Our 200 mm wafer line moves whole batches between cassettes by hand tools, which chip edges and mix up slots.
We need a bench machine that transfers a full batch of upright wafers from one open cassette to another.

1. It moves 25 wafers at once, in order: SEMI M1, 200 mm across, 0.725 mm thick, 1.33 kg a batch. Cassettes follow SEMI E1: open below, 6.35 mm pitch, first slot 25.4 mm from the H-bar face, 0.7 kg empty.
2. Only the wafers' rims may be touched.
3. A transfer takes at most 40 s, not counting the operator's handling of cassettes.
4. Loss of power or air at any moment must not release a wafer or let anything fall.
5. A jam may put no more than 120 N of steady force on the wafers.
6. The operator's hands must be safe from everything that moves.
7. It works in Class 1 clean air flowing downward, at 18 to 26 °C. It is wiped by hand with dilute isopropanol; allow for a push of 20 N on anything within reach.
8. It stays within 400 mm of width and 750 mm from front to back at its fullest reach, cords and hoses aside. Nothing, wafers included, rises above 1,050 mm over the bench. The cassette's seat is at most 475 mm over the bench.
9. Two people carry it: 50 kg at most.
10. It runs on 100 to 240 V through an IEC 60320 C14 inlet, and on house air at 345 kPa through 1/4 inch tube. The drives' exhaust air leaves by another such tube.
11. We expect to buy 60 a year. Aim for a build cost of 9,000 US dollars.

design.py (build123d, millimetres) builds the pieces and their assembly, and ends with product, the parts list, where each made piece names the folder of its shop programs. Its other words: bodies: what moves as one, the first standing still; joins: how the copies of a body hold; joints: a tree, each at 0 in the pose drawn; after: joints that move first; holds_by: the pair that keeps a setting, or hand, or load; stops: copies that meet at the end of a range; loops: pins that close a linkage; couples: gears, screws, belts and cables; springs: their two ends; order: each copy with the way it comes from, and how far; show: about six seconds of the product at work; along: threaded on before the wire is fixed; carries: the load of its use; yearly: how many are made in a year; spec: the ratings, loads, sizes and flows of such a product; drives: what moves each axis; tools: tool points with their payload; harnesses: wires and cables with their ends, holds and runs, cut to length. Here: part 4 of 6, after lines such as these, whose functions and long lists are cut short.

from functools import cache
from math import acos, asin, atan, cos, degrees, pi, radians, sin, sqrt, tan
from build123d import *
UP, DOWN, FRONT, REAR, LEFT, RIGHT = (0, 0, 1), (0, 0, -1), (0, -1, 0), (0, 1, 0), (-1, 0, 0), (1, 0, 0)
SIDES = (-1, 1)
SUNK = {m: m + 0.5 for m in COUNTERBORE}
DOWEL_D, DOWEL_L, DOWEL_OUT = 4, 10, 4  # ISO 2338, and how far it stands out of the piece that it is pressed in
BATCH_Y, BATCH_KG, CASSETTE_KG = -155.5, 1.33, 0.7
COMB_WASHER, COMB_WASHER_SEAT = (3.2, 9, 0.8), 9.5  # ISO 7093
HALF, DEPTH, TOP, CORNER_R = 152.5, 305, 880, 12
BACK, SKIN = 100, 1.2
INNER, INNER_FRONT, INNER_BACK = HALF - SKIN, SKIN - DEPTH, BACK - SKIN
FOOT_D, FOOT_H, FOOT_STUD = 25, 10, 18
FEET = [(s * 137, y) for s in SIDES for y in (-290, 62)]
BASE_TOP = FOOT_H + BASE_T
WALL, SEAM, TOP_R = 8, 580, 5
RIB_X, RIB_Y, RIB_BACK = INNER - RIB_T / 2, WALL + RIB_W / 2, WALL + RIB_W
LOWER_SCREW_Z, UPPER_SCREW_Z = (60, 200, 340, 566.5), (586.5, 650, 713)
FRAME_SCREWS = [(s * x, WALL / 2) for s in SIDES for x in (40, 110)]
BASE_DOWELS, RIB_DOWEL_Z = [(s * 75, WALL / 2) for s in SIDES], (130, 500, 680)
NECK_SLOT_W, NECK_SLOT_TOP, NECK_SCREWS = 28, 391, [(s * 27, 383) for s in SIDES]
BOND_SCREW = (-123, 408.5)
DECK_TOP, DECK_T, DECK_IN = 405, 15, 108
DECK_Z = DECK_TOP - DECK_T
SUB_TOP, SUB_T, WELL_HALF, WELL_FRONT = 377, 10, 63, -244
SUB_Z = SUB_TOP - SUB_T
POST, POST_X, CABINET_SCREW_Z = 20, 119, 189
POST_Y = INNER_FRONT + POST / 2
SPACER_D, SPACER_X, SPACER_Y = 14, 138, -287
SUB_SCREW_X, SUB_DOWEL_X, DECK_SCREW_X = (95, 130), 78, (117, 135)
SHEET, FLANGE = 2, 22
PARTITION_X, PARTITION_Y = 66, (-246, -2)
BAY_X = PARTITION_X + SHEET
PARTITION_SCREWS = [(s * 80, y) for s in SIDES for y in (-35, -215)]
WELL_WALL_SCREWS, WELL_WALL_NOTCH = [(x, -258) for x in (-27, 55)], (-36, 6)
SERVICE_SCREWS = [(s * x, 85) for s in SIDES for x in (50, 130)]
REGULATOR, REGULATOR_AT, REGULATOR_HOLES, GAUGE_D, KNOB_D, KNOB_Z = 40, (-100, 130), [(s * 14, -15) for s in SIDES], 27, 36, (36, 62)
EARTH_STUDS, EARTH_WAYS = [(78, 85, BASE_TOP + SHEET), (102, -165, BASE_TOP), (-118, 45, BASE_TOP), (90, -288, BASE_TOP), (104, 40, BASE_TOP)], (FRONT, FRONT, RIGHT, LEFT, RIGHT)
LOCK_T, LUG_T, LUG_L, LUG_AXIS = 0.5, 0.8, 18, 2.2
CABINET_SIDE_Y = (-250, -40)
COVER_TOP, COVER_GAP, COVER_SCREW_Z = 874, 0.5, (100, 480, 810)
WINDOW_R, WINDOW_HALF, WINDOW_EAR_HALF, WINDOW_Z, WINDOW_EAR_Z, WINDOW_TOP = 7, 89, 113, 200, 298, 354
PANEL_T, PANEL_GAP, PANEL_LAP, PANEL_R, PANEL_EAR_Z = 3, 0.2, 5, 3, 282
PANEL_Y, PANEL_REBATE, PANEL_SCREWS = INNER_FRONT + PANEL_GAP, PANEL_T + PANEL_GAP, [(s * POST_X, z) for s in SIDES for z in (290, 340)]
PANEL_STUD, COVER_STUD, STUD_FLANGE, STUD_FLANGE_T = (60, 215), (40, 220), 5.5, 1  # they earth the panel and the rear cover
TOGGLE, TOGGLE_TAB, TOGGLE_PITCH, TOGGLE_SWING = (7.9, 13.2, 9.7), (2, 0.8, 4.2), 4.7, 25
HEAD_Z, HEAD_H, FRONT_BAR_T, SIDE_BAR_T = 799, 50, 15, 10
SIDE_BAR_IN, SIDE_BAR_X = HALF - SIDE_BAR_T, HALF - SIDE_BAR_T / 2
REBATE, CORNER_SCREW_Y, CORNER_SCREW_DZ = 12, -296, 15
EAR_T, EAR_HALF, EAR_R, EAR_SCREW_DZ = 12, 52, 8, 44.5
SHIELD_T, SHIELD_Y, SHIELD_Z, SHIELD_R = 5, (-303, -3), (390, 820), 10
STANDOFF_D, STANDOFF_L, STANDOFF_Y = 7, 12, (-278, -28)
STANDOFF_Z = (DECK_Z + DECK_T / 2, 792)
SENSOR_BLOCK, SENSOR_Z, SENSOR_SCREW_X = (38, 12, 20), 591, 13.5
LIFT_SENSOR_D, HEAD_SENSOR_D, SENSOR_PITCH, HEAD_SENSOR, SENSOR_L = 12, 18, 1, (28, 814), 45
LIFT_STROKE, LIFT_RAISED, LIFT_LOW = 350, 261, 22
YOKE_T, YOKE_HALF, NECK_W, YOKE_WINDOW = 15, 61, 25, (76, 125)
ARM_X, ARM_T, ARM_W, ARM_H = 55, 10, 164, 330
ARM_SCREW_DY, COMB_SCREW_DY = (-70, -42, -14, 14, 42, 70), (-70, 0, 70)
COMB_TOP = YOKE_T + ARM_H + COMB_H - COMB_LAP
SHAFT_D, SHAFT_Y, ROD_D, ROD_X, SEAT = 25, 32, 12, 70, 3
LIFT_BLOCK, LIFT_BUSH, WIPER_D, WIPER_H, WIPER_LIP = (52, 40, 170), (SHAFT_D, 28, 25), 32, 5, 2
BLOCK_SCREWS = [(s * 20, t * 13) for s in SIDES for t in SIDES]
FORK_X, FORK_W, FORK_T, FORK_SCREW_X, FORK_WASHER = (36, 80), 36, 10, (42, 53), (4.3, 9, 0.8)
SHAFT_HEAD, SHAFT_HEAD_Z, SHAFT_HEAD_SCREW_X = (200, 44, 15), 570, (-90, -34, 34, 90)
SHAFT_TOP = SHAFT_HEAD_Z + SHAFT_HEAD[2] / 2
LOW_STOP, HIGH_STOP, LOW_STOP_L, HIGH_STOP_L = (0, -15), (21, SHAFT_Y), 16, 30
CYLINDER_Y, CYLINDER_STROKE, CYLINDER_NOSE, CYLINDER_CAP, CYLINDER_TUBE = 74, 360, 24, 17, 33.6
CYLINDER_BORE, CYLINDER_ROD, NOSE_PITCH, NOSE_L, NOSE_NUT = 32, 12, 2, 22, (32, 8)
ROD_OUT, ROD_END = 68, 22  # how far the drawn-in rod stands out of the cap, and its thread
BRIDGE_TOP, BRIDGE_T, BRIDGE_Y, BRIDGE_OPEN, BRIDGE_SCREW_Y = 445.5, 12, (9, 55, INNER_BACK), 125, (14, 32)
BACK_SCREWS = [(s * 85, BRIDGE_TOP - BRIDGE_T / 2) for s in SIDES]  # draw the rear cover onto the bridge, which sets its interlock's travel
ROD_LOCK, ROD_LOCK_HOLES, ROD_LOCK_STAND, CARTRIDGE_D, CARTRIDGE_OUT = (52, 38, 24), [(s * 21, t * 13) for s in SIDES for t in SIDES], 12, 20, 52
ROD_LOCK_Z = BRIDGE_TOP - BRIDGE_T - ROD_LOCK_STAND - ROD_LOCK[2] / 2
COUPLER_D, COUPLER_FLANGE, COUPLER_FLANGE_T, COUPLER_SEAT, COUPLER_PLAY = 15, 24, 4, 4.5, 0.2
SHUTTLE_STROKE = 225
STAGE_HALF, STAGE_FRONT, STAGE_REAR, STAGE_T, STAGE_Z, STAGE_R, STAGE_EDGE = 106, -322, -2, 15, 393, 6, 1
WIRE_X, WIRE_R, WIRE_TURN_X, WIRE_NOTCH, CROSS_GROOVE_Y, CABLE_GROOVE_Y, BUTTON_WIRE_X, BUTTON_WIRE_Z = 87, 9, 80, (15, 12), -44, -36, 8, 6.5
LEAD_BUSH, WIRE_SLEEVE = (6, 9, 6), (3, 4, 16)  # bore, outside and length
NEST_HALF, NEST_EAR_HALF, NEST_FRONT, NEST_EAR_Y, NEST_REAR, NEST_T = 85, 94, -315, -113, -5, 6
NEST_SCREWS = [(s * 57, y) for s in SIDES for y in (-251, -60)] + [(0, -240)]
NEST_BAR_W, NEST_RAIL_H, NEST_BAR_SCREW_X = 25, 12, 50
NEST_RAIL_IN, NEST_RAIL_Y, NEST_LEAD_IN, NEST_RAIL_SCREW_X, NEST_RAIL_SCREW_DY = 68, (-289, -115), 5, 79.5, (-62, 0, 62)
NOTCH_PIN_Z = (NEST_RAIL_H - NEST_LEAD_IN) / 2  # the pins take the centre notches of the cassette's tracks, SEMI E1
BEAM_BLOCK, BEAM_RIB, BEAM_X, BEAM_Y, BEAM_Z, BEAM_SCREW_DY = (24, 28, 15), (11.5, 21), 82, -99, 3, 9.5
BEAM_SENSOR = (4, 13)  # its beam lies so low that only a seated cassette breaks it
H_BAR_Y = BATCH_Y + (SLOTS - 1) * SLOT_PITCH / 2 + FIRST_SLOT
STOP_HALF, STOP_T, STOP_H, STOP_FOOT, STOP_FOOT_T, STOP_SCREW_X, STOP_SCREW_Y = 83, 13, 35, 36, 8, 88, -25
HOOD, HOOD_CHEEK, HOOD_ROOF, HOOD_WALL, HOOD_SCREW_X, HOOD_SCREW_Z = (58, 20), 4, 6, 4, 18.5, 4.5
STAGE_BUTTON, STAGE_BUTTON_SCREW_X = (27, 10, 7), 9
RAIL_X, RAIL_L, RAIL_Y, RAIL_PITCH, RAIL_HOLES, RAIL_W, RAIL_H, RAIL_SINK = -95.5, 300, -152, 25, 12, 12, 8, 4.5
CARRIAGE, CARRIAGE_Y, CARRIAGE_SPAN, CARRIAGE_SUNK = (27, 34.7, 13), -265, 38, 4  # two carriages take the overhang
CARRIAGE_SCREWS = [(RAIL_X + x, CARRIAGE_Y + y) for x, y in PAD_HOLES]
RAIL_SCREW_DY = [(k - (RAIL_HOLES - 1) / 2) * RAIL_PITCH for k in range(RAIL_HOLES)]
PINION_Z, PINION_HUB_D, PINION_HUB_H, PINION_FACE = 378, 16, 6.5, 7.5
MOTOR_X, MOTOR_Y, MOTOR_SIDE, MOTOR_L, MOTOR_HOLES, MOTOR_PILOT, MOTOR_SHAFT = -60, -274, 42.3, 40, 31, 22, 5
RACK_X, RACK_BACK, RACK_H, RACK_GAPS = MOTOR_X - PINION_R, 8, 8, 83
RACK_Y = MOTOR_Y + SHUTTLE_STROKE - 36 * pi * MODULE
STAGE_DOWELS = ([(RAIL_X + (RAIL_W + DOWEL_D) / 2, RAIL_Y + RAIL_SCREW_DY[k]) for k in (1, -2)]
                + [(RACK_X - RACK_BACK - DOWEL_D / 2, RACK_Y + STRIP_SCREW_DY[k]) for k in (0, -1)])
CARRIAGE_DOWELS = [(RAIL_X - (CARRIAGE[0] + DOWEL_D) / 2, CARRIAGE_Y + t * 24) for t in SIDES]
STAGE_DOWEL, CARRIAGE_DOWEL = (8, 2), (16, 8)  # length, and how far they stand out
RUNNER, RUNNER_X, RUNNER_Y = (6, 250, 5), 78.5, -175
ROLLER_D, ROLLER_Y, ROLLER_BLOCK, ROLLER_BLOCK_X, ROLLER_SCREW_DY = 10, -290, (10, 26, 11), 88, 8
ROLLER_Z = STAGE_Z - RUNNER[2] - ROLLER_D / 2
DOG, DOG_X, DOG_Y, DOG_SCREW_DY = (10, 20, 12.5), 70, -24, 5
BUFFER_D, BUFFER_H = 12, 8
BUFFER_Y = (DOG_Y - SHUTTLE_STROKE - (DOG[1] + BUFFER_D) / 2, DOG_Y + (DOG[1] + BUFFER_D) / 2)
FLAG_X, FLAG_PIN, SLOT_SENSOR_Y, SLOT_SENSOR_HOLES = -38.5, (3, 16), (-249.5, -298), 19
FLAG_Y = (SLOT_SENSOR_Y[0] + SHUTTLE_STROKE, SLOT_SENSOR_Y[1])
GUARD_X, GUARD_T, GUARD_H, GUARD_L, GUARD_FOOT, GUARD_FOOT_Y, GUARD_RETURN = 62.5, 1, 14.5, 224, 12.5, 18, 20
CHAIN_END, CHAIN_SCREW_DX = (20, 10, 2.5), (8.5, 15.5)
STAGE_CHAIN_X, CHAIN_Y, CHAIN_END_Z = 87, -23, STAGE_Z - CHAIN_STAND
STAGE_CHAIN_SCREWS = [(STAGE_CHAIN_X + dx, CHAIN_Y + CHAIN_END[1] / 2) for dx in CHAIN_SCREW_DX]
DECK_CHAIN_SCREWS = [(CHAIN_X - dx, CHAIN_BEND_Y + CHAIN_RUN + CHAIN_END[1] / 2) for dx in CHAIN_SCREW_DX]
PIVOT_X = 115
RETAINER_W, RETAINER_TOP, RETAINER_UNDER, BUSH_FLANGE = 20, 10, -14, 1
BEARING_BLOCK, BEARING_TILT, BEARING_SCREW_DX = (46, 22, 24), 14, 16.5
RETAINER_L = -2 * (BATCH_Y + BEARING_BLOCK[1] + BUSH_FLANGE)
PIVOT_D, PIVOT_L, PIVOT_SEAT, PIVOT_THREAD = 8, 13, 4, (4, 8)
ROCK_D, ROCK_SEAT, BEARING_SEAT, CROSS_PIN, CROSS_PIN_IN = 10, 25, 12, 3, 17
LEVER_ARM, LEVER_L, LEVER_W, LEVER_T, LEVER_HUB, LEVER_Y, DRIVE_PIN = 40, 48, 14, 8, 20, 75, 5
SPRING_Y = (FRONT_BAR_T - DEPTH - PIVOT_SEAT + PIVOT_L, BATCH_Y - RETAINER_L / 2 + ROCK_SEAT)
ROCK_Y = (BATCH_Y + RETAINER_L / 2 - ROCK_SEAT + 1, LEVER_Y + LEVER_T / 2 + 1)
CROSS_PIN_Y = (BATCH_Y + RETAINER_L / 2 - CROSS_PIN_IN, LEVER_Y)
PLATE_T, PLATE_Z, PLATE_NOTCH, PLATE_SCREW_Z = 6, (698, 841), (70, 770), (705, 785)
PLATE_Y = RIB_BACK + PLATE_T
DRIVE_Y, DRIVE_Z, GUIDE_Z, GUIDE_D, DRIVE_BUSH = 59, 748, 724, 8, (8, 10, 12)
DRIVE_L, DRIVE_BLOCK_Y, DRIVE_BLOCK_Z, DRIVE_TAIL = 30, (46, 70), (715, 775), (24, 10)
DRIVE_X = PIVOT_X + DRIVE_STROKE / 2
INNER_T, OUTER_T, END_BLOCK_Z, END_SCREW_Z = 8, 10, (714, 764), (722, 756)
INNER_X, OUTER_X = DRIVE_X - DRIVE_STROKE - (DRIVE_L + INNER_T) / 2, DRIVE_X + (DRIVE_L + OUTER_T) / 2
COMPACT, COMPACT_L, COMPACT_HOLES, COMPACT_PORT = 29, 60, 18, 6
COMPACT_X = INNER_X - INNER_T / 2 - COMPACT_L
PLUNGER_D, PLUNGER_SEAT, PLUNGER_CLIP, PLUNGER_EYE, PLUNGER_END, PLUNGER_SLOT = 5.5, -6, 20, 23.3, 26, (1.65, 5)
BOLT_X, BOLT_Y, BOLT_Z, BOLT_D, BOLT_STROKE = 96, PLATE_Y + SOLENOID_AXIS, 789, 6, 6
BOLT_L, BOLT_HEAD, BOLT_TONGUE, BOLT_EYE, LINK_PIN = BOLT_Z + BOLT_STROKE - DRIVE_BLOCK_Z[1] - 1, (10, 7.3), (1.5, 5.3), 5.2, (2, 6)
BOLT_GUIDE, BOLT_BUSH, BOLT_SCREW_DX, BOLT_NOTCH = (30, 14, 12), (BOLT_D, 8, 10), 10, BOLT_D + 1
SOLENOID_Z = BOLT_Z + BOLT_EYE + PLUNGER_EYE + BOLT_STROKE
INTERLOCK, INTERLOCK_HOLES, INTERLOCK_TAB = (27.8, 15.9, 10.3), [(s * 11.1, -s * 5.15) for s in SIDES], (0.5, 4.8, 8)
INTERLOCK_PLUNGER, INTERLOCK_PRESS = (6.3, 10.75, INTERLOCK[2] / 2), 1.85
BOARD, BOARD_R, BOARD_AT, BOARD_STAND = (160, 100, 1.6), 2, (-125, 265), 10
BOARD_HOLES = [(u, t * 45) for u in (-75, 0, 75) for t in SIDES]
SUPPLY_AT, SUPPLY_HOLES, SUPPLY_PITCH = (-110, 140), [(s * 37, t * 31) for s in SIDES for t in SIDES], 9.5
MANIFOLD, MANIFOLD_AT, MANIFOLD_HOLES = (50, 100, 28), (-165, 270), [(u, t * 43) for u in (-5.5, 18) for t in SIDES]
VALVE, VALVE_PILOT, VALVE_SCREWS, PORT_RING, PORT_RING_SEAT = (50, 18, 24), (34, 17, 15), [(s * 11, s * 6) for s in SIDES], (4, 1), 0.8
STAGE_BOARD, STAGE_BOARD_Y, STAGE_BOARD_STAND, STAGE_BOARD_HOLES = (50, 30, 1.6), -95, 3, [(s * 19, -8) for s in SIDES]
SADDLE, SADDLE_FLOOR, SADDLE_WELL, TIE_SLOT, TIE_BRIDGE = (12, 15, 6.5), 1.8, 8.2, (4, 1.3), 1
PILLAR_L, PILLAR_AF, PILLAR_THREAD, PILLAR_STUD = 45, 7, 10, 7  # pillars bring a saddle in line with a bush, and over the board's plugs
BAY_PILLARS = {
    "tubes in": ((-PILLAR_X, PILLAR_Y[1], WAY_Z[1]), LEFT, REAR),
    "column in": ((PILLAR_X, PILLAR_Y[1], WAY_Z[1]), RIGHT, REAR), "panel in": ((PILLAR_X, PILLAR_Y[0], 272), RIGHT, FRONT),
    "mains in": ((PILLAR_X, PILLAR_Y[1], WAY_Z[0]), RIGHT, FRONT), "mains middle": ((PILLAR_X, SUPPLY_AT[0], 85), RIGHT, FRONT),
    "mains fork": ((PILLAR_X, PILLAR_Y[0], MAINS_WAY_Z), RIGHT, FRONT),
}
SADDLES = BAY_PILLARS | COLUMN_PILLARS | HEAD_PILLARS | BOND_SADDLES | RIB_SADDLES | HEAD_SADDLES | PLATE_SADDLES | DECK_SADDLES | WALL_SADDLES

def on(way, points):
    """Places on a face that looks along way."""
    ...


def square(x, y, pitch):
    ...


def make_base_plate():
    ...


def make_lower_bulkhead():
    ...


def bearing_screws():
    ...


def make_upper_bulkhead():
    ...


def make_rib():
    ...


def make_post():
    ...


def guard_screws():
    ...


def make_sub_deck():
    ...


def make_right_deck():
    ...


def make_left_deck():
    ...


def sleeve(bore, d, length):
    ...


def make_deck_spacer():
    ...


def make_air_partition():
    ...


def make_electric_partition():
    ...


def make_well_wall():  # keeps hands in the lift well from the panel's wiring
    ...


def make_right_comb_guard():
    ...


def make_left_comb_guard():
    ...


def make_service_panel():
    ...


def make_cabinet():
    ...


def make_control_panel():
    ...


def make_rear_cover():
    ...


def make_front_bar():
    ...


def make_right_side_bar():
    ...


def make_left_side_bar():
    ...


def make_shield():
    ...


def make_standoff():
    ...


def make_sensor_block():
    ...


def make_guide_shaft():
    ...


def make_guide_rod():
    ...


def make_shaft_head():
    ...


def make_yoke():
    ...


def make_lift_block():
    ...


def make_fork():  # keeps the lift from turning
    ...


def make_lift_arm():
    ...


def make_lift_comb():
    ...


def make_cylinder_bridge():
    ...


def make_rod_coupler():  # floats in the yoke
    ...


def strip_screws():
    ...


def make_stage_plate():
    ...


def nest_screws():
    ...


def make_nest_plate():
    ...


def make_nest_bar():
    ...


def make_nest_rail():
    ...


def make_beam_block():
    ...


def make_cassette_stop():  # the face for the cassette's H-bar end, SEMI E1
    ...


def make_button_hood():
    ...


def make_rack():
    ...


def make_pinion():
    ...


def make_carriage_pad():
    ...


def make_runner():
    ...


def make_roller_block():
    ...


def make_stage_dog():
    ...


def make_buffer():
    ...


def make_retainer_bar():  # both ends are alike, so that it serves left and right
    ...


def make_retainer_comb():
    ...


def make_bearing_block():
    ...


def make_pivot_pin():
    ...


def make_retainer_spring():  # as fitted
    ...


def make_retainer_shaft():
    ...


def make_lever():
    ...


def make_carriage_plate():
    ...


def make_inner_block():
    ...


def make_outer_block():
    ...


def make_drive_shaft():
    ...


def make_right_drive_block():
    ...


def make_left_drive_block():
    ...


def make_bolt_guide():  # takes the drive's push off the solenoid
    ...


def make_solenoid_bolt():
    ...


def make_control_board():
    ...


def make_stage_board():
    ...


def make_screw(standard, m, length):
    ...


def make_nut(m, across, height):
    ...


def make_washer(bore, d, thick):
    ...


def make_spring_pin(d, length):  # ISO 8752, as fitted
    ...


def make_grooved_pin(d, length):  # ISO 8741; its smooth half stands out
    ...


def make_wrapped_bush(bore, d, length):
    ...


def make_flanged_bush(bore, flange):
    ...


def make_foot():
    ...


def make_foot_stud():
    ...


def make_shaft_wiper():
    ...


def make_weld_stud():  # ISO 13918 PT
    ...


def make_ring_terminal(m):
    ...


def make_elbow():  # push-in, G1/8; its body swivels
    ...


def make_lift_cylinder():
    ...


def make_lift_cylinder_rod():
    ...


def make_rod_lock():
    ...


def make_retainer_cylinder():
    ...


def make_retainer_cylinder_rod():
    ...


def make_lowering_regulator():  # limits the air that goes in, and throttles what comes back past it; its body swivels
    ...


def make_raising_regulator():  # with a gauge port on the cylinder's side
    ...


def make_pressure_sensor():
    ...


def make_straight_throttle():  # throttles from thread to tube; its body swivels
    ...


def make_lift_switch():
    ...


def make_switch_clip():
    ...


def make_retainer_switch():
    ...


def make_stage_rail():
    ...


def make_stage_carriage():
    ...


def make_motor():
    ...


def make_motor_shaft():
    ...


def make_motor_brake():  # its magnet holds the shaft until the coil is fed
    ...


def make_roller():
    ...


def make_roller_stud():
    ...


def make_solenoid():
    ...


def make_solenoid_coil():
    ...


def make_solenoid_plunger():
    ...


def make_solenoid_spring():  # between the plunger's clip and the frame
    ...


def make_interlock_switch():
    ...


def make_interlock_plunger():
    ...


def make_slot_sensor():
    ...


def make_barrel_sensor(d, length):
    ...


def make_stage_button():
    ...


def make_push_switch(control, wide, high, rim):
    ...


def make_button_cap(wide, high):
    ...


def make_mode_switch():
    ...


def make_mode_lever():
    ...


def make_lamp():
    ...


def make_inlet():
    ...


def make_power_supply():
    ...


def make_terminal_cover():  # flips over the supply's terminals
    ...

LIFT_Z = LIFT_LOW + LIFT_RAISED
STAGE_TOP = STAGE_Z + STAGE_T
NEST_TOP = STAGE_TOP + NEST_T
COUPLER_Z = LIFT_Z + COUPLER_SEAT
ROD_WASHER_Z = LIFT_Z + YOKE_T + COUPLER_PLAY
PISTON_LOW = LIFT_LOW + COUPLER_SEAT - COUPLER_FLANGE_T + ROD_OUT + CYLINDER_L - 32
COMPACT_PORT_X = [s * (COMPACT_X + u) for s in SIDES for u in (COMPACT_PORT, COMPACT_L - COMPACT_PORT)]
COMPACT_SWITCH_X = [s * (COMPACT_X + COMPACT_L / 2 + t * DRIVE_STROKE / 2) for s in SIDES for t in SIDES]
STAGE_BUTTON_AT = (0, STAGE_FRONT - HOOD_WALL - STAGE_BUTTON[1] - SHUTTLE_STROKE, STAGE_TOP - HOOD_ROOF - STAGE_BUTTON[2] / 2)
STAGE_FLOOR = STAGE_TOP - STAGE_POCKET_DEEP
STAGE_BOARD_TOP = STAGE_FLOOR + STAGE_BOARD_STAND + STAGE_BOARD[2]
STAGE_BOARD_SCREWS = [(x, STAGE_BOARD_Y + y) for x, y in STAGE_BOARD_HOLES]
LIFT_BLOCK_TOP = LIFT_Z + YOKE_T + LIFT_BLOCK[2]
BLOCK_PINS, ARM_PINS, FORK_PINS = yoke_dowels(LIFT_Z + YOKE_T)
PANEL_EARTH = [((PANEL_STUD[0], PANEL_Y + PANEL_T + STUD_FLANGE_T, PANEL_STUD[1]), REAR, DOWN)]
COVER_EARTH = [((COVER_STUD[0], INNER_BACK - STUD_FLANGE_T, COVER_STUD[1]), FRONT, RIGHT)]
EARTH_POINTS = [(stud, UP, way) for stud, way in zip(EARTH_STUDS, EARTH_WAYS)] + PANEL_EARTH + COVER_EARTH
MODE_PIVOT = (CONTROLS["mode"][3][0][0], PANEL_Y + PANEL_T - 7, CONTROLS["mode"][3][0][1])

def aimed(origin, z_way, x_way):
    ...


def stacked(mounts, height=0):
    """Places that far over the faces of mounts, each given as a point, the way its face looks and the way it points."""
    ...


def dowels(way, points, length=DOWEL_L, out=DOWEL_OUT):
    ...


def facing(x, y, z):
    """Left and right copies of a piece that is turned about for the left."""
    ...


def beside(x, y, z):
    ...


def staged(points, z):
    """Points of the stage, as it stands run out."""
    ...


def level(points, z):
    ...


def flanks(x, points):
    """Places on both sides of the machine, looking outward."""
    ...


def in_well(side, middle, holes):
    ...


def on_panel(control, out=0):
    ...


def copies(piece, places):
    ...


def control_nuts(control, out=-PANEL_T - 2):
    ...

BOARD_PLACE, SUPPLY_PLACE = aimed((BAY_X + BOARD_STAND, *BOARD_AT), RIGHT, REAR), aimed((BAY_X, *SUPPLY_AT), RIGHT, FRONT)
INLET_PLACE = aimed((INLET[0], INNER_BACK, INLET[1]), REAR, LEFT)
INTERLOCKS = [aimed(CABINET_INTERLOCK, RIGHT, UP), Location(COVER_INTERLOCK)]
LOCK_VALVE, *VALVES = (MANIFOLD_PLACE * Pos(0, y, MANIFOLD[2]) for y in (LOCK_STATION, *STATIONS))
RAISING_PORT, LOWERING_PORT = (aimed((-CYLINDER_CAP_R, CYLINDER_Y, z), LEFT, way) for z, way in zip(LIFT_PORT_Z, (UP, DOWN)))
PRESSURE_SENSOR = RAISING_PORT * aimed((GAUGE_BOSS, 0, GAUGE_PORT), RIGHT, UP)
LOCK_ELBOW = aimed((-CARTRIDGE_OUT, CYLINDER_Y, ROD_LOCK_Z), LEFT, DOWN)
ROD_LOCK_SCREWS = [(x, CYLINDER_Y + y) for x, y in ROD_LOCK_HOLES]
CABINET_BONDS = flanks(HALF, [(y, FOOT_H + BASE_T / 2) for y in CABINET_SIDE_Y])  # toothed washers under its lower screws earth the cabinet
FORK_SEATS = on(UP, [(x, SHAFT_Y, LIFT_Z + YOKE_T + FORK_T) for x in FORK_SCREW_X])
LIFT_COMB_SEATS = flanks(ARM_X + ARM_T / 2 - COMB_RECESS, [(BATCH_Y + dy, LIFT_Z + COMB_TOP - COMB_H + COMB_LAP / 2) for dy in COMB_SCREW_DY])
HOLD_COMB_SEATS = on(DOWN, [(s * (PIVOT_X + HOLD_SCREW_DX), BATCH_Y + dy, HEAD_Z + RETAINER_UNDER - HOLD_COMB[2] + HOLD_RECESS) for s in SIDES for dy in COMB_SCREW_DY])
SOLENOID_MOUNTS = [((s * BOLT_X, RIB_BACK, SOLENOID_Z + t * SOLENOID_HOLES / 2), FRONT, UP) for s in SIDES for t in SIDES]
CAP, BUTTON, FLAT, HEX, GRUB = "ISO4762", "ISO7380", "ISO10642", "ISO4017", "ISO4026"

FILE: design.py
SCREWS = {
    "Frame screw": (CAP, 4, 16, on(DOWN, level(FRAME_SCREWS, FOOT_H + SUNK[4]))),
    "Rib screw": (BUTTON, 4, 20, on(DOWN, [(s * RIB_X, RIB_Y, FOOT_H) for s in SIDES])),
    "Post screw": (CAP, 6, 16, on(DOWN, [(s * POST_X, POST_Y, FOOT_H + SUNK[6]) for s in SIDES]) + on(UP, [(s * POST_X, POST_Y, SUB_TOP - SUNK[6]) for s in SIDES])),
    "Shaft screw": (BUTTON, 8, 20, on(DOWN, [(0, SHAFT_Y, FOOT_H)])),
    "Rod screw": (BUTTON, 5, 20, on(DOWN, [(ROD_X, SHAFT_Y, FOOT_H)])),
    "Lower bulkhead screw": (CAP, 4, 12, on(FRONT, [(s * RIB_X, SUNK[4], z) for s in SIDES for z in LOWER_SCREW_Z] + [(x, SUNK[4], SHAFT_HEAD_Z) for x in SHAFT_HEAD_SCREW_X])),
    "Upper bulkhead screw": (CAP, 4, 12, on(FRONT, [(s * RIB_X, SUNK[4], z) for s in SIDES for z in UPPER_SCREW_Z])),
    "Sub deck screw": (CAP, 4, 20, on(REAR, [(s * x, WALL, SUB_Z + SUB_T / 2) for s in SIDES for x in SUB_SCREW_X])),
    "Deck screw": (CAP, 4, 20, on(REAR, [(s * x, WALL, DECK_Z + DECK_T / 2) for s in SIDES for x in DECK_SCREW_X])),
    "Spacer screw": (CAP, 5, 30, on(DOWN, [(s * SPACER_X, SPACER_Y, SUB_Z) for s in SIDES])),
    "Partition screw": (BUTTON, 4, 10, on(UP, level(PARTITION_SCREWS, BASE_TOP + SHEET + LOCK_T)) + on(DOWN, level(PARTITION_SCREWS, SUB_Z - SHEET))),
    "Well wall screw": (BUTTON, 4, 10, on(UP, level(WELL_WALL_SCREWS, BASE_TOP + SHEET + LOCK_T)) + on(DOWN, level(WELL_WALL_SCREWS, SUB_Z - SHEET))),
    "Service screw": (BUTTON, 4, 10, on(UP, level(SERVICE_SCREWS, BASE_TOP + SHEET))),
    "Cabinet front screw": (BUTTON, 4, 10, on(FRONT, [(s * POST_X, -DEPTH, CABINET_SCREW_Z) for s in SIDES])),
    "Cabinet side screw": (BUTTON, 3, 8, [place * Pos(Z=LOCK_T) for place in CABINET_BONDS] + flanks(HALF, [(y, SUB_Z + SUB_T / 2) for y in CABINET_SIDE_Y])),
    "Panel screw": (FLAT, 3, 10, on(FRONT, [(x, PANEL_Y, z) for x, z in PANEL_SCREWS])),
    "Cover screw": (BUTTON, 3, 8, flanks(HALF, [(RIB_Y, z) for z in COVER_SCREW_Z])),
    "Back screw": (BUTTON, 4, 8, on(REAR, [(x, BACK, z) for x, z in BACK_SCREWS])),
    "Ear screw": (CAP, 4, 30, on(FRONT, [(s * RIB_X, -EAR_T, HEAD_Z + t * EAR_SCREW_DZ) for s in SIDES for t in SIDES])),
    "Corner screw": (FLAT, 4, 20, flanks(HALF, [(CORNER_SCREW_Y, HEAD_Z + t * CORNER_SCREW_DZ) for t in SIDES])),
    "Pivot screw": (FLAT, 4, 16, on(FRONT, [(s * PIVOT_X, -DEPTH, HEAD_Z) for s in SIDES])),
    "Shield screw": (BUTTON, 3, 25, flanks(HALF + STANDOFF_L + SHIELD_T, [(y, z) for y in STANDOFF_Y for z in STANDOFF_Z])),
    "Sensor block screw": (CAP, 3, 16, on(FRONT, [(s * SENSOR_SCREW_X, SUNK[3] - SENSOR_BLOCK[1], SENSOR_Z) for s in SIDES])),
    "Low stop screw": (GRUB, 6, LOW_STOP_L, on(DOWN, level([LOW_STOP], LIFT_LOW - LOW_STOP_L))),
    "High stop screw": (HEX, 6, HIGH_STOP_L, on(UP, level([HIGH_STOP], LIFT_LOW + LIFT_STROKE + YOKE_T + LIFT_BLOCK[2] + HIGH_STOP_L))),
    "Bridge screw": (FLAT, 4, 16, flanks(INNER, [(y, BRIDGE_TOP - BRIDGE_T / 2) for y in BRIDGE_SCREW_Y])),
    "Rod lock screw": (CAP, 4, 40, on(DOWN, level(ROD_LOCK_SCREWS, ROD_LOCK_Z - ROD_LOCK[2] / 2 + SUNK[4]))),
    "Yoke screw": (CAP, 4, 20, on(DOWN, level([(x, SHAFT_Y + y) for x, y in BLOCK_SCREWS] + [(s * ARM_X, BATCH_Y + dy) for s in SIDES for dy in ARM_SCREW_DY], LIFT_Z + SUNK[4]))),
    "Fork screw": (CAP, 4, 20, [place * Pos(Z=FORK_WASHER[2]) for place in FORK_SEATS]),
    "Lift comb screw": (BUTTON, 3, 8, [place * Pos(Z=COMB_WASHER[2]) for place in LIFT_COMB_SEATS]),
    "Rail screw": (CAP, 3, 10, on(DOWN, staged([(RAIL_X, RAIL_Y + dy) for dy in RAIL_SCREW_DY], STAGE_Z - RAIL_H + RAIL_SINK))),
    "Strip screw": (CAP, 3, 16, on(UP, staged(strip_screws(), STAGE_TOP - SUNK[3]))),
    "Dog screw": (CAP, 3, 16, on(DOWN, staged([(DOG_X, DOG_Y + t * DOG_SCREW_DY) for t in SIDES], STAGE_Z - DOG[2] + SUNK[3]))),
    "Nest screw": (FLAT, 3, 12, on(UP, staged(NEST_SCREWS, NEST_TOP))),
    "Nest bar screw": (FLAT, 3, 12, on(DOWN, staged([(s * NEST_BAR_SCREW_X, NEST_FRONT + NEST_BAR_W / 2) for s in SIDES], STAGE_TOP))),
    "Nest rail screw": (CAP, 3, 14, on(UP, staged(nest_screws()[0], NEST_TOP + NEST_RAIL_H - SUNK[3]))),
    "Beam block screw": (CAP, 3, 16, on(UP, staged(nest_screws()[1], NEST_TOP + BEAM_BLOCK[2] - SUNK[3]))),
    "Cassette stop screw": (CAP, 5, 25, on(UP, staged([(s * STOP_SCREW_X, STOP_SCREW_Y) for s in SIDES], NEST_TOP + STOP_FOOT_T))),
    "Hood screw": (CAP, 3, 10, on(FRONT, staged([(s * HOOD_SCREW_X, STAGE_FRONT - HOOD_WALL) for s in SIDES], STAGE_Z + HOOD_SCREW_Z))),
    "Stage button screw": (CAP, 2, 12, on(DOWN, staged([(s * STAGE_BUTTON_SCREW_X, STAGE_FRONT - HOOD_WALL - STAGE_BUTTON[1] / 2) for s in SIDES], STAGE_TOP - HOOD_ROOF - STAGE_BUTTON[2]))),
    "Carriage screw": (CAP, 3, 12, on(DOWN, level(CARRIAGE_SCREWS, SUB_Z + CARRIAGE_SUNK))),
    "Motor screw": (CAP, 3, 10, on(UP, level(square(MOTOR_X, MOTOR_Y, MOTOR_HOLES), SUB_TOP - SUNK[3]))),
    "Pinion screw": (GRUB, 3, 5, on(REAR, [(MOTOR_X, MOTOR_Y + MOTOR_SHAFT / 2 - 0.5 + 5, PINION_Z + PINION_HUB_H / 2)])),
    "Roller block screw": (CAP, 3, 16, on(UP, [(ROLLER_BLOCK_X, ROLLER_Y + t * ROLLER_SCREW_DY, SUB_TOP + ROLLER_BLOCK[2] - SUNK[3]) for t in SIDES])),
    "Buffer screw": (CAP, 3, 12, on(UP, [(DOG_X, y, SUB_TOP + BUFFER_H - SUNK[3]) for y in BUFFER_Y])),
    "Slot sensor screw": (BUTTON, 3, 8, on(UP, [(FLAG_X + s * SLOT_SENSOR_HOLES / 2, y, SUB_TOP + 3) for s in SIDES for y in SLOT_SENSOR_Y])),
    "Bearing block screw": (CAP, 4, 25, on(FRONT, [(x, SUNK[4] - BEARING_BLOCK[1], z) for x, z in bearing_screws()])),
    "Retainer comb screw": (CAP, 3, 20, [place * Pos(Z=COMB_WASHER[2]) for place in HOLD_COMB_SEATS]),
    "Carriage plate screw": (CAP, 4, 16, on(REAR, [(s * RIB_X, PLATE_Y, z) for s in SIDES for z in PLATE_SCREW_Z])),
    "End block screw": (FLAT, 4, 12, on(FRONT, [(s * x, RIB_BACK, z) for s in SIDES for x in (INNER_X, OUTER_X) for z in END_SCREW_Z])),
    "Cylinder screw": (CAP, 3, 65, [place for s in SIDES for place in on((-s, 0, 0), [(s * COMPACT_X, DRIVE_Y + t * COMPACT_HOLES / 2, DRIVE_Z + t * COMPACT_HOLES / 2) for t in SIDES])]),
    "Drive screw": (CAP, 4, 30, flanks(DRIVE_X + DRIVE_L / 2 - 7, [(DRIVE_Y, DRIVE_Z)])),
    "Drive shaft screw": (GRUB, 3, 6, on(REAR, [(s * OUTER_X, DRIVE_Y + GUIDE_D / 2 + 6, GUIDE_Z) for s in SIDES])),
    "Solenoid screw": (BUTTON, 3, 8, stacked(SOLENOID_MOUNTS, LOCK_T)),
    "Bolt guide screw": (CAP, 3, 16, on(REAR, [(s * BOLT_X + t * BOLT_SCREW_DX, PLATE_Y + BOLT_GUIDE[1] - SUNK[3], BOLT_Z - BOLT_GUIDE[2] / 2) for s in SIDES for t in SIDES])),
    "Interlock screw": (CAP, 3, 16, [place * head for place, way, z in zip(INTERLOCKS, (DOWN, UP), (0, INTERLOCK[2])) for head in on(way, level(INTERLOCK_HOLES, z))]),
    "Valve screw": (CAP, 3, 30, [place * Pos(u, v, VALVE[2]) for place in (LOCK_VALVE, *VALVES) for u, v in VALVE_SCREWS]),
    "Air unit screw": (BUTTON, 4, 8, in_well(-1, MANIFOLD_AT, MANIFOLD_HOLES) + on(REAR, [(REGULATOR_AT[0] + x, INNER_BACK, REGULATOR_AT[1] + z) for x, z in REGULATOR_HOLES])),
    "Supply screw": (BUTTON, 3, 4, in_well(1, SUPPLY_AT, SUPPLY_HOLES)),
    "Pillar screw": (BUTTON, 3, 6, in_well(1, BOARD_AT, BOARD_HOLES)),
    "Board screw": (BUTTON, 3, 6, on(RIGHT, [(BAY_X + BOARD_STAND + BOARD[2], BOARD_AT[0] + u, BOARD_AT[1] + v) for u, v in BOARD_HOLES])),
    "Earth screw": (BUTTON, 4, 10, on(UP, [(x, y, z + LOCK_T + LUG_T) for x, y, z in EARTH_STUDS])),
    "Bond screw": (BUTTON, 3, 16, on(FRONT, [(BOND_SCREW[0], 0, BOND_SCREW[1])])),
    "Stage board screw": (BUTTON, 3, 8, on(UP, staged(STAGE_BOARD_SCREWS, STAGE_BOARD_TOP))),
    "Tie screw": (BUTTON, 4, 8, stacked(SADDLES.values(), SADDLE_FLOOR)),
    "Tie pillar screw": (BUTTON, 4, 8, [place * Rot(X=180) for place in stacked(BAY_PILLARS.values(), -PILLAR_L - SHEET)]),
    "Stage bracket screw": (BUTTON, 3, 16, on(DOWN, staged(STAGE_CHAIN_SCREWS, CHAIN_END_Z - CHAIN_END[2]))),
    "Deck bracket screw": (BUTTON, 3, 10, on(UP, level(DECK_CHAIN_SCREWS, SUB_TOP + CHAIN_END[2]))),
    "Guard screw": (BUTTON, 3, 8, on(UP, level(guard_screws(), SUB_TOP + GUARD_T))),
    "Neck screw": (BUTTON, 4, 8, on(FRONT, [(x, 0, z) for x, z in NECK_SCREWS])),
}


def screws(name):
    standard, m, length, places = SCREWS[name]
    return copies(make_screw(standard, m, length), places)


if __name__ == "__main__":
    assembly = Compound(children=[
        Location((0, 0, FOOT_H)) * make_base_plate(),  # Base plate-1
        *copies(make_foot(), on(UP, level(FEET, FOOT_H))),  # Foot
        *copies(make_foot_stud(), on(UP, level(FEET, FOOT_H))),  # Foot stud
        Location((0, 0, BASE_TOP)) * make_lower_bulkhead(),  # Lower bulkhead-1
        Location((0, 0, SEAM)) * make_upper_bulkhead(),  # Upper bulkhead-1
        *copies(make_rib(), beside(RIB_X, RIB_Y, BASE_TOP)),  # Rib
        *dowels(DOWN, level(BASE_DOWELS, BASE_TOP)),  # Base dowel
        *dowels(FRONT, [(s * RIB_X, WALL, z) for s in SIDES for z in RIB_DOWEL_Z]),  # Rib dowel
        *dowels(REAR, [(s * SUB_DOWEL_X, 0, SUB_Z + SUB_T / 2) for s in SIDES]),  # Deck dowel
        *copies(make_post(), beside(POST_X, POST_Y, BASE_TOP)),  # Post
        Location((0, 0, SUB_Z)) * make_sub_deck(),  # Sub deck-1
        Location((-HALF, 0, DECK_Z)) * make_left_deck(),  # Left deck-1
        Location((HALF, 0, DECK_Z)) * make_right_deck(),  # Right deck-1
        *copies(make_deck_spacer(), beside(SPACER_X, SPACER_Y, SUB_TOP)),  # Deck spacer
        Location((-PARTITION_X, 0, BASE_TOP)) * make_air_partition(),  # Air partition-1
        Location((PARTITION_X, 0, BASE_TOP)) * make_electric_partition(),  # Electric partition-1
        Location((0, WELL_FRONT, BASE_TOP)) * make_well_wall(),  # Well wall-1
        Location((-GUARD_X, WELL_FRONT, SUB_TOP)) * make_left_comb_guard(),  # Left comb guard-1
        Location((GUARD_X, WELL_FRONT, SUB_TOP)) * make_right_comb_guard(),  # Right comb guard-1
        Location((0, INNER_BACK, BASE_TOP)) * make_service_panel(),  # Service panel-1
        Location((0, 0, FOOT_H)) * make_cabinet(),  # Cabinet-1
        Location((0, PANEL_Y, WINDOW_Z)) * make_control_panel(),  # Control panel-1
        Location((0, BACK, FOOT_H)) * make_rear_cover(),  # Rear cover-1
        Location((0, -DEPTH, HEAD_Z)) * make_front_bar(),  # Front bar-1
        Location((-SIDE_BAR_X, 0, HEAD_Z)) * make_left_side_bar(),  # Left side bar-1
        Location((SIDE_BAR_X, 0, HEAD_Z)) * make_right_side_bar(),  # Right side bar-1
        *copies(make_shield(), beside(HALF + STANDOFF_L + SHIELD_T / 2, 0, SHIELD_Z[0])),  # Shield
        *copies(make_standoff(), flanks(HALF, [(y, z) for y in STANDOFF_Y for z in STANDOFF_Z])),  # Standoff

        Location((0, 0, SENSOR_Z)) * make_sensor_block(),  # Sensor block-1
        aimed((0, -SENSOR_BLOCK[1] - 1, SENSOR_Z), FRONT, RIGHT) * make_barrel_sensor(LIFT_SENSOR_D, SENSOR_L),  # Lift sensor-1
        aimed((0, WALL, SENSOR_Z), REAR, RIGHT) * make_nut(LIFT_SENSOR_D, 17, 4),  # Lift sensor nut-1
        aimed((HEAD_SENSOR[0], -2, HEAD_SENSOR[1]), FRONT, RIGHT) * make_barrel_sensor(HEAD_SENSOR_D, SENSOR_L),  # Head sensor-1
        aimed((HEAD_SENSOR[0], WALL, HEAD_SENSOR[1]), REAR, RIGHT) * make_nut(HEAD_SENSOR_D, 24, 4),  # Head sensor nut-1

        Location((0, SHAFT_Y, BASE_TOP - SEAT)) * make_guide_shaft(),  # Guide shaft-1
        Location((ROD_X, SHAFT_Y, BASE_TOP - SEAT)) * make_guide_rod(),  # Guide rod-1
        Location((0, SHAFT_Y, SHAFT_HEAD_Z)) * make_shaft_head(),  # Shaft head-1
        *copies(make_nut(6, 10, 3), on(DOWN, level([LOW_STOP], FOOT_H)) + on(UP, level([HIGH_STOP], SHAFT_TOP))),  # Stop nut
        Location((0, 0, LIFT_Z)) * make_yoke(),  # Yoke-1
        Location((0, SHAFT_Y, LIFT_Z + YOKE_T)) * make_lift_block(),  # Lift block-1
        *copies(make_wrapped_bush(*LIFT_BUSH), on(UP, [(0, SHAFT_Y, LIFT_Z + YOKE_T), (0, SHAFT_Y, LIFT_BLOCK_TOP - WIPER_H - LIFT_BUSH[2])])),  # Lift bush
        *copies(make_shaft_wiper(), on(DOWN, [(0, SHAFT_Y, LIFT_Z + WIPER_LIP)]) + on(UP, [(0, SHAFT_Y, LIFT_BLOCK_TOP)])),  # Shaft wiper
        *(dowels(DOWN, BLOCK_PINS + ARM_PINS) + dowels(UP, FORK_PINS)),  # Yoke dowel
        Location((ROD_X, SHAFT_Y, LIFT_Z + YOKE_T)) * make_fork(),  # Fork-1
        *copies(make_washer(*FORK_WASHER), FORK_SEATS),  # Fork washer
        *copies(make_lift_arm(), facing(ARM_X, BATCH_Y, LIFT_Z + YOKE_T)),  # Lift arm
        *copies(make_lift_comb(), facing(ARM_X, BATCH_Y, LIFT_Z + COMB_TOP)),  # Lift comb
        *copies(make_washer(*COMB_WASHER), LIFT_COMB_SEATS + HOLD_COMB_SEATS),  # Comb washer
        Location((0, CYLINDER_Y, BRIDGE_TOP)) * make_cylinder_bridge(),  # Cylinder bridge-1
        aimed((0, CYLINDER_Y, BRIDGE_TOP), DOWN, FRONT) * make_lift_cylinder(),  # Lift cylinder-1
        aimed((0, CYLINDER_Y, COUPLER_Z - COUPLER_FLANGE_T + ROD_OUT), DOWN, FRONT) * make_lift_cylinder_rod(),  # Lift cylinder rod-1
        aimed((0, CYLINDER_Y, BRIDGE_TOP - BRIDGE_T), DOWN, RIGHT) * make_nut(CYLINDER_NOSE, *NOSE_NUT),  # Nose nut-1
        Location((0, CYLINDER_Y, COUPLER_Z)) * make_rod_coupler(),  # Rod coupler-1
        Location((0, CYLINDER_Y, ROD_WASHER_Z)) * make_washer(10.5, 20, 2),  # Rod washer-1
        Location((0, CYLINDER_Y, ROD_WASHER_Z + 2)) * make_nut(10, 16, 5),  # Rod nut-1
        Location((0, CYLINDER_Y, ROD_LOCK_Z)) * make_rod_lock(),  # Rod lock-1
        *copies(make_washer(4.3, 8, ROD_LOCK_STAND), on(DOWN, level(ROD_LOCK_SCREWS, BRIDGE_TOP - BRIDGE_T))),  # Rod lock spacer
        LOCK_ELBOW * make_elbow(),  # Lock elbow-1
        RAISING_PORT * make_raising_regulator(),  # Raising regulator-1
        LOWERING_PORT * make_lowering_regulator(),  # Lowering regulator-1
        PRESSURE_SENSOR * make_pressure_sensor(),  # Lift pressure sensor-1
        *copies(make_lift_switch(), [Location((0, CYLINDER_Y, PISTON_LOW + z)) for z in (0, LIFT_STROKE)]),  # Lift switch
        *copies(make_switch_clip(), [Location((0, CYLINDER_Y, PISTON_LOW + z)) for z in (0, LIFT_STROKE)]),  # Switch clip

        Location((0, -SHUTTLE_STROKE, STAGE_Z)) * make_stage_plate(),  # Stage plate-1
        Location((0, -SHUTTLE_STROKE, STAGE_TOP)) * make_nest_plate(),  # Nest plate-1
        Location((0, NEST_FRONT + NEST_BAR_W / 2 - SHUTTLE_STROKE, NEST_TOP)) * make_nest_bar(),  # Nest bar-1
        *copies(make_nest_rail(), facing(NEST_RAIL_IN, sum(NEST_RAIL_Y) / 2 - SHUTTLE_STROKE, NEST_TOP)),  # Nest rail
        *copies(make_grooved_pin(DOWEL_D, DOWEL_L), [aimed((s * (NEST_RAIL_IN - DOWEL_OUT), BATCH_Y - SHUTTLE_STROKE, NEST_TOP + NOTCH_PIN_Z), (-s, 0, 0), UP) for s in SIDES]),  # Nest dowel
        *copies(make_beam_block(), facing(BEAM_X, BEAM_Y - SHUTTLE_STROKE, NEST_TOP)),  # Beam block
        *copies(make_barrel_sensor(*BEAM_SENSOR), [aimed((s * (BEAM_X - BEAM_BLOCK[0] / 2), BEAM_Y - SHUTTLE_STROKE, NEST_TOP + BEAM_Z), (-s, 0, 0), UP) for s in SIDES]),  # Cassette sensor
        Location((0, H_BAR_Y - SHUTTLE_STROKE, NEST_TOP)) * make_cassette_stop(),  # Cassette stop-1
        Location((0, STAGE_FRONT - SHUTTLE_STROKE, STAGE_Z)) * make_button_hood(),  # Button hood-1
        aimed(STAGE_BUTTON_AT, FRONT, RIGHT) * make_stage_button(),  # Stage switch-1
        aimed(STAGE_BUTTON_AT, FRONT, RIGHT) * make_button_cap(STAGE_BUTTON[0], STAGE_BUTTON[2] - 0.6),  # Stage button-1
        Location((0, STAGE_BOARD_Y - SHUTTLE_STROKE, STAGE_FLOOR + STAGE_BOARD_STAND)) * make_stage_board(),  # Stage board-1
        *copies(make_washer(3.2, 6, STAGE_BOARD_STAND), on(UP, staged(STAGE_BOARD_SCREWS, STAGE_FLOOR))),  # Stage board spacer
        *copies(sleeve(*LEAD_BUSH), on(UP, staged([(s * WIRE_X, BEAM_Y) for s in SIDES], STAGE_TOP))),  # Lead bush
        aimed((BUTTON_WIRE_X, STAGE_FRONT - HOOD_WALL - SHUTTLE_STROKE, STAGE_Z + BUTTON_WIRE_Z), REAR, RIGHT) * make_washer(*WIRE_SLEEVE),  # Wire bush-1
        aimed((RAIL_X, RAIL_Y - SHUTTLE_STROKE, STAGE_Z), DOWN, REAR) * make_stage_rail(),  # Stage rail-1
        *copies(make_stage_carriage(), [aimed((RAIL_X, CARRIAGE_Y + t * CARRIAGE_SPAN / 2, STAGE_Z), DOWN, REAR) for t in SIDES]),  # Stage carriage
        Location((RAIL_X, CARRIAGE_Y, SUB_TOP)) * make_carriage_pad(),  # Carriage pad-1
        *dowels(UP, level(CARRIAGE_DOWELS, SUB_TOP), *CARRIAGE_DOWEL),  # Carriage dowel
        *dowels(DOWN, staged(STAGE_DOWELS, STAGE_Z), *STAGE_DOWEL),  # Stage dowel
        Location((RACK_X, RACK_Y - SHUTTLE_STROKE, STAGE_Z)) * make_rack(),  # Rack-1
        Location((RUNNER_X, RUNNER_Y - SHUTTLE_STROKE, STAGE_Z)) * make_runner(),  # Runner-1
        Location((DOG_X, DOG_Y - SHUTTLE_STROKE, STAGE_Z)) * make_stage_dog(),  # Stage dog-1
        *copies(make_spring_pin(*FLAG_PIN), on(DOWN, staged([(FLAG_X, y) for y in FLAG_Y], STAGE_Z - FLAG_PIN[1] / 2))),  # Flag pin
        Location((MOTOR_X, MOTOR_Y, SUB_Z)) * make_motor(),  # Shuttle motor-1
        Location((MOTOR_X, MOTOR_Y, SUB_Z)) * make_motor_shaft(),  # Shuttle motor shaft-1
        Location((MOTOR_X, MOTOR_Y, SUB_Z - MOTOR_L)) * make_motor_brake(),  # Shuttle brake-1
        Location((MOTOR_X, MOTOR_Y, PINION_Z)) * make_pinion(),  # Pinion-1
        Location((ROLLER_BLOCK_X, ROLLER_Y, SUB_TOP)) * make_roller_block(),  # Roller block-1
        aimed((ROLLER_BLOCK_X - ROLLER_BLOCK[0] / 2, ROLLER_Y, ROLLER_Z), LEFT, UP) * make_roller_stud(),  # Roller stud-1
        aimed((ROLLER_BLOCK_X - ROLLER_BLOCK[0] / 2, ROLLER_Y, ROLLER_Z), LEFT, UP) * make_roller(),  # Roller-1
        *copies(make_buffer(), on(UP, [(DOG_X, y, SUB_TOP) for y in BUFFER_Y])),  # Buffer
        *copies(make_slot_sensor(), [Location((FLAG_X, y, SUB_TOP)) for y in SLOT_SENSOR_Y]),  # Slot sensor

        *copies(make_retainer_bar(), facing(PIVOT_X, BATCH_Y, HEAD_Z)),  # Retainer bar
        *copies(make_retainer_comb(), facing(PIVOT_X, BATCH_Y, HEAD_Z + RETAINER_UNDER)),  # Retainer comb
        *copies(make_retainer_shaft(), [aimed((s * PIVOT_X, ROCK_Y[0], HEAD_Z), REAR, RIGHT) for s in SIDES]),  # Retainer shaft
        *copies(make_lever(), facing(PIVOT_X, LEVER_Y, HEAD_Z)),  # Lever
        *copies(make_spring_pin(CROSS_PIN, RETAINER_W), flanks(PIVOT_X + RETAINER_W / 2, [(y, HEAD_Z) for y in CROSS_PIN_Y])),  # Cross pin
        *copies(make_bearing_block(), [Location((s * PIVOT_X, 0, HEAD_Z), (0, -s * BEARING_TILT, 0)) for s in SIDES]),  # Bearing block
        *copies(make_flanged_bush(ROCK_D, 18), on(FRONT, [(s * PIVOT_X, -BEARING_BLOCK[1], HEAD_Z) for s in SIDES])),  # Rear bush
        *copies(make_flanged_bush(PIVOT_D, 15), on(FRONT, [(s * PIVOT_X, BATCH_Y - RETAINER_L / 2, HEAD_Z) for s in SIDES])),  # Front bush
        *copies(make_pivot_pin(), on(REAR, [(s * PIVOT_X, FRONT_BAR_T - PIVOT_SEAT - DEPTH, HEAD_Z) for s in SIDES])),  # Pivot pin
        *copies(make_retainer_spring(), on(REAR, [(s * PIVOT_X, SPRING_Y[0], HEAD_Z) for s in SIDES])),  # Retainer spring
        Location((0, RIB_BACK, DRIVE_Z)) * make_carriage_plate(),  # Carriage plate-1
        *copies(make_inner_block(), beside(INNER_X, DRIVE_Y, DRIVE_Z)),  # Inner block
        *copies(make_outer_block(), beside(OUTER_X, DRIVE_Y, DRIVE_Z)),  # Outer block
        *copies(make_drive_shaft(), flanks(INNER_X - INNER_T / 2, [(DRIVE_Y, GUIDE_Z)])),  # Drive shaft
        Location((-DRIVE_X, DRIVE_Y, DRIVE_Z)) * make_left_drive_block(),  # Left drive block-1
        Location((DRIVE_X, DRIVE_Y, DRIVE_Z)) * make_right_drive_block(),  # Right drive block-1
        *copies(make_wrapped_bush(*DRIVE_BUSH), [aimed((s * DRIVE_X + t * DRIVE_L / 2, DRIVE_Y, GUIDE_Z), (-t, 0, 0), UP) for s in SIDES for t in SIDES]),  # Drive bush
        *copies(make_grooved_pin(DRIVE_PIN, 20), [aimed((s * DRIVE_X, LEVER_Y + LEVER_T / 2, HEAD_Z - LEVER_ARM), REAR, RIGHT) for s in SIDES]),  # Drive pin
        *copies(make_retainer_cylinder(), [aimed((s * COMPACT_X, DRIVE_Y, DRIVE_Z), (s, 0, 0), (0, s, 0)) for s in SIDES]),  # Retainer cylinder
        *copies(make_retainer_cylinder_rod(), flanks(DRIVE_X - DRIVE_L / 2, [(DRIVE_Y, DRIVE_Z)])),  # Retainer cylinder rod
        *copies(make_straight_throttle(), [aimed((x, DRIVE_Y, DRIVE_Z - COMPACT / 2), DOWN, REAR) for x in COMPACT_PORT_X]),  # Retainer throttle
        *copies(make_retainer_switch(), [Location((x, DRIVE_Y, DRIVE_Z + COMPACT / 2)) for x in COMPACT_SWITCH_X]),  # Retainer switch
        *copies(make_solenoid(), beside(BOLT_X, BOLT_Y, SOLENOID_Z)),  # Solenoid
        *copies(make_solenoid_coil(), beside(BOLT_X, BOLT_Y, SOLENOID_Z)),  # Solenoid coil
        *copies(make_solenoid_plunger(), beside(BOLT_X, BOLT_Y, SOLENOID_Z - BOLT_STROKE)),  # Solenoid plunger
        *copies(make_solenoid_spring(), beside(BOLT_X, BOLT_Y, SOLENOID_Z - BOLT_STROKE - PLUNGER_CLIP)),  # Solenoid spring
        *copies(make_washer(3.2, 7, LOCK_T), stacked(SOLENOID_MOUNTS)),  # Solenoid washer
        *copies(make_solenoid_bolt(), beside(BOLT_X, BOLT_Y, BOLT_Z)),  # Solenoid bolt
        *copies(make_spring_pin(*LINK_PIN), flanks(BOLT_X + LINK_PIN[1] / 2, [(BOLT_Y, BOLT_Z + BOLT_EYE)])),  # Link pin
        *copies(make_bolt_guide(), beside(BOLT_X, BOLT_Y, BOLT_Z)),  # Bolt guide
        *copies(make_wrapped_bush(*BOLT_BUSH), beside(BOLT_X, BOLT_Y, BOLT_Z - (BOLT_GUIDE[2] + BOLT_BUSH[2]) / 2)),  # Bolt bush

        *copies(make_push_switch("power", 21, 15, 1.5), on_panel("power")),  # Power switch
        *copies(make_button_cap(21, 15), on_panel("power", 1)),  # Power button
        *control_nuts("power"),  # Power nut
        *copies(make_push_switch("run", 14, 14, 1.2), on_panel("run")),  # Run switch
        *copies(make_button_cap(14, 14), on_panel("run", 1)),  # Run button
        *control_nuts("run"),  # Run nut
        *copies(make_push_switch("manual", 5, 0, 2.5), on_panel("manual")),  # Manual switch
        *copies(make_button_cap(5, 0), on_panel("manual", 1)),  # Manual button
        *control_nuts("manual"),  # Manual nut
        *copies(make_mode_switch(), on_panel("mode", -PANEL_T)),  # Mode switch
        Location(MODE_PIVOT, (90 - TOGGLE_SWING / 2, 0, 0)) * make_mode_lever(),  # Mode lever-1
        *control_nuts("mode", 0),  # Mode nut
        *copies(make_lamp(), on_panel("lamp")),  # Lamp
        *control_nuts("lamp"),  # Lamp nut
        BOARD_PLACE * make_control_board(),  # Control board-1
        *copies(make_nut(3, 5.5, BOARD_STAND), on(RIGHT, [(BAY_X, BOARD_AT[0] + u, BOARD_AT[1] + v) for u, v in BOARD_HOLES])),  # Board pillar
        SUPPLY_PLACE * make_power_supply(),  # Power supply-1
        SUPPLY_PLACE * make_terminal_cover(),  # Terminal cover-1
        INLET_PLACE * make_inlet(),  # Mains inlet-1
        *copies(make_interlock_switch(), INTERLOCKS),  # Interlock switch
        *copies(make_interlock_plunger(), [place * Pos(Y=-INTERLOCK_PRESS) for place in INTERLOCKS]),  # Interlock plunger
        *copies(make_washer(4.3, 8, LOCK_T), stacked(EARTH_POINTS)),  # Earth washer
        *copies(make_ring_terminal(4), stacked(EARTH_POINTS, LOCK_T)),  # Earth terminal
        *copies(make_weld_stud(), stacked(PANEL_EARTH, -STUD_FLANGE_T)),  # Earth stud
        *copies(make_weld_stud(), stacked(COVER_EARTH, -STUD_FLANGE_T)),  # Cover earth stud
        *copies(make_nut(4, 7, 3.2), stacked(PANEL_EARTH + COVER_EARTH, LOCK_T + LUG_T)),  # Earth nut
        *copies(make_washer(4.3, 8, LOCK_T), on(UP, level(PARTITION_SCREWS + WELL_WALL_SCREWS, BASE_TOP + SHEET))),  # Wall washer
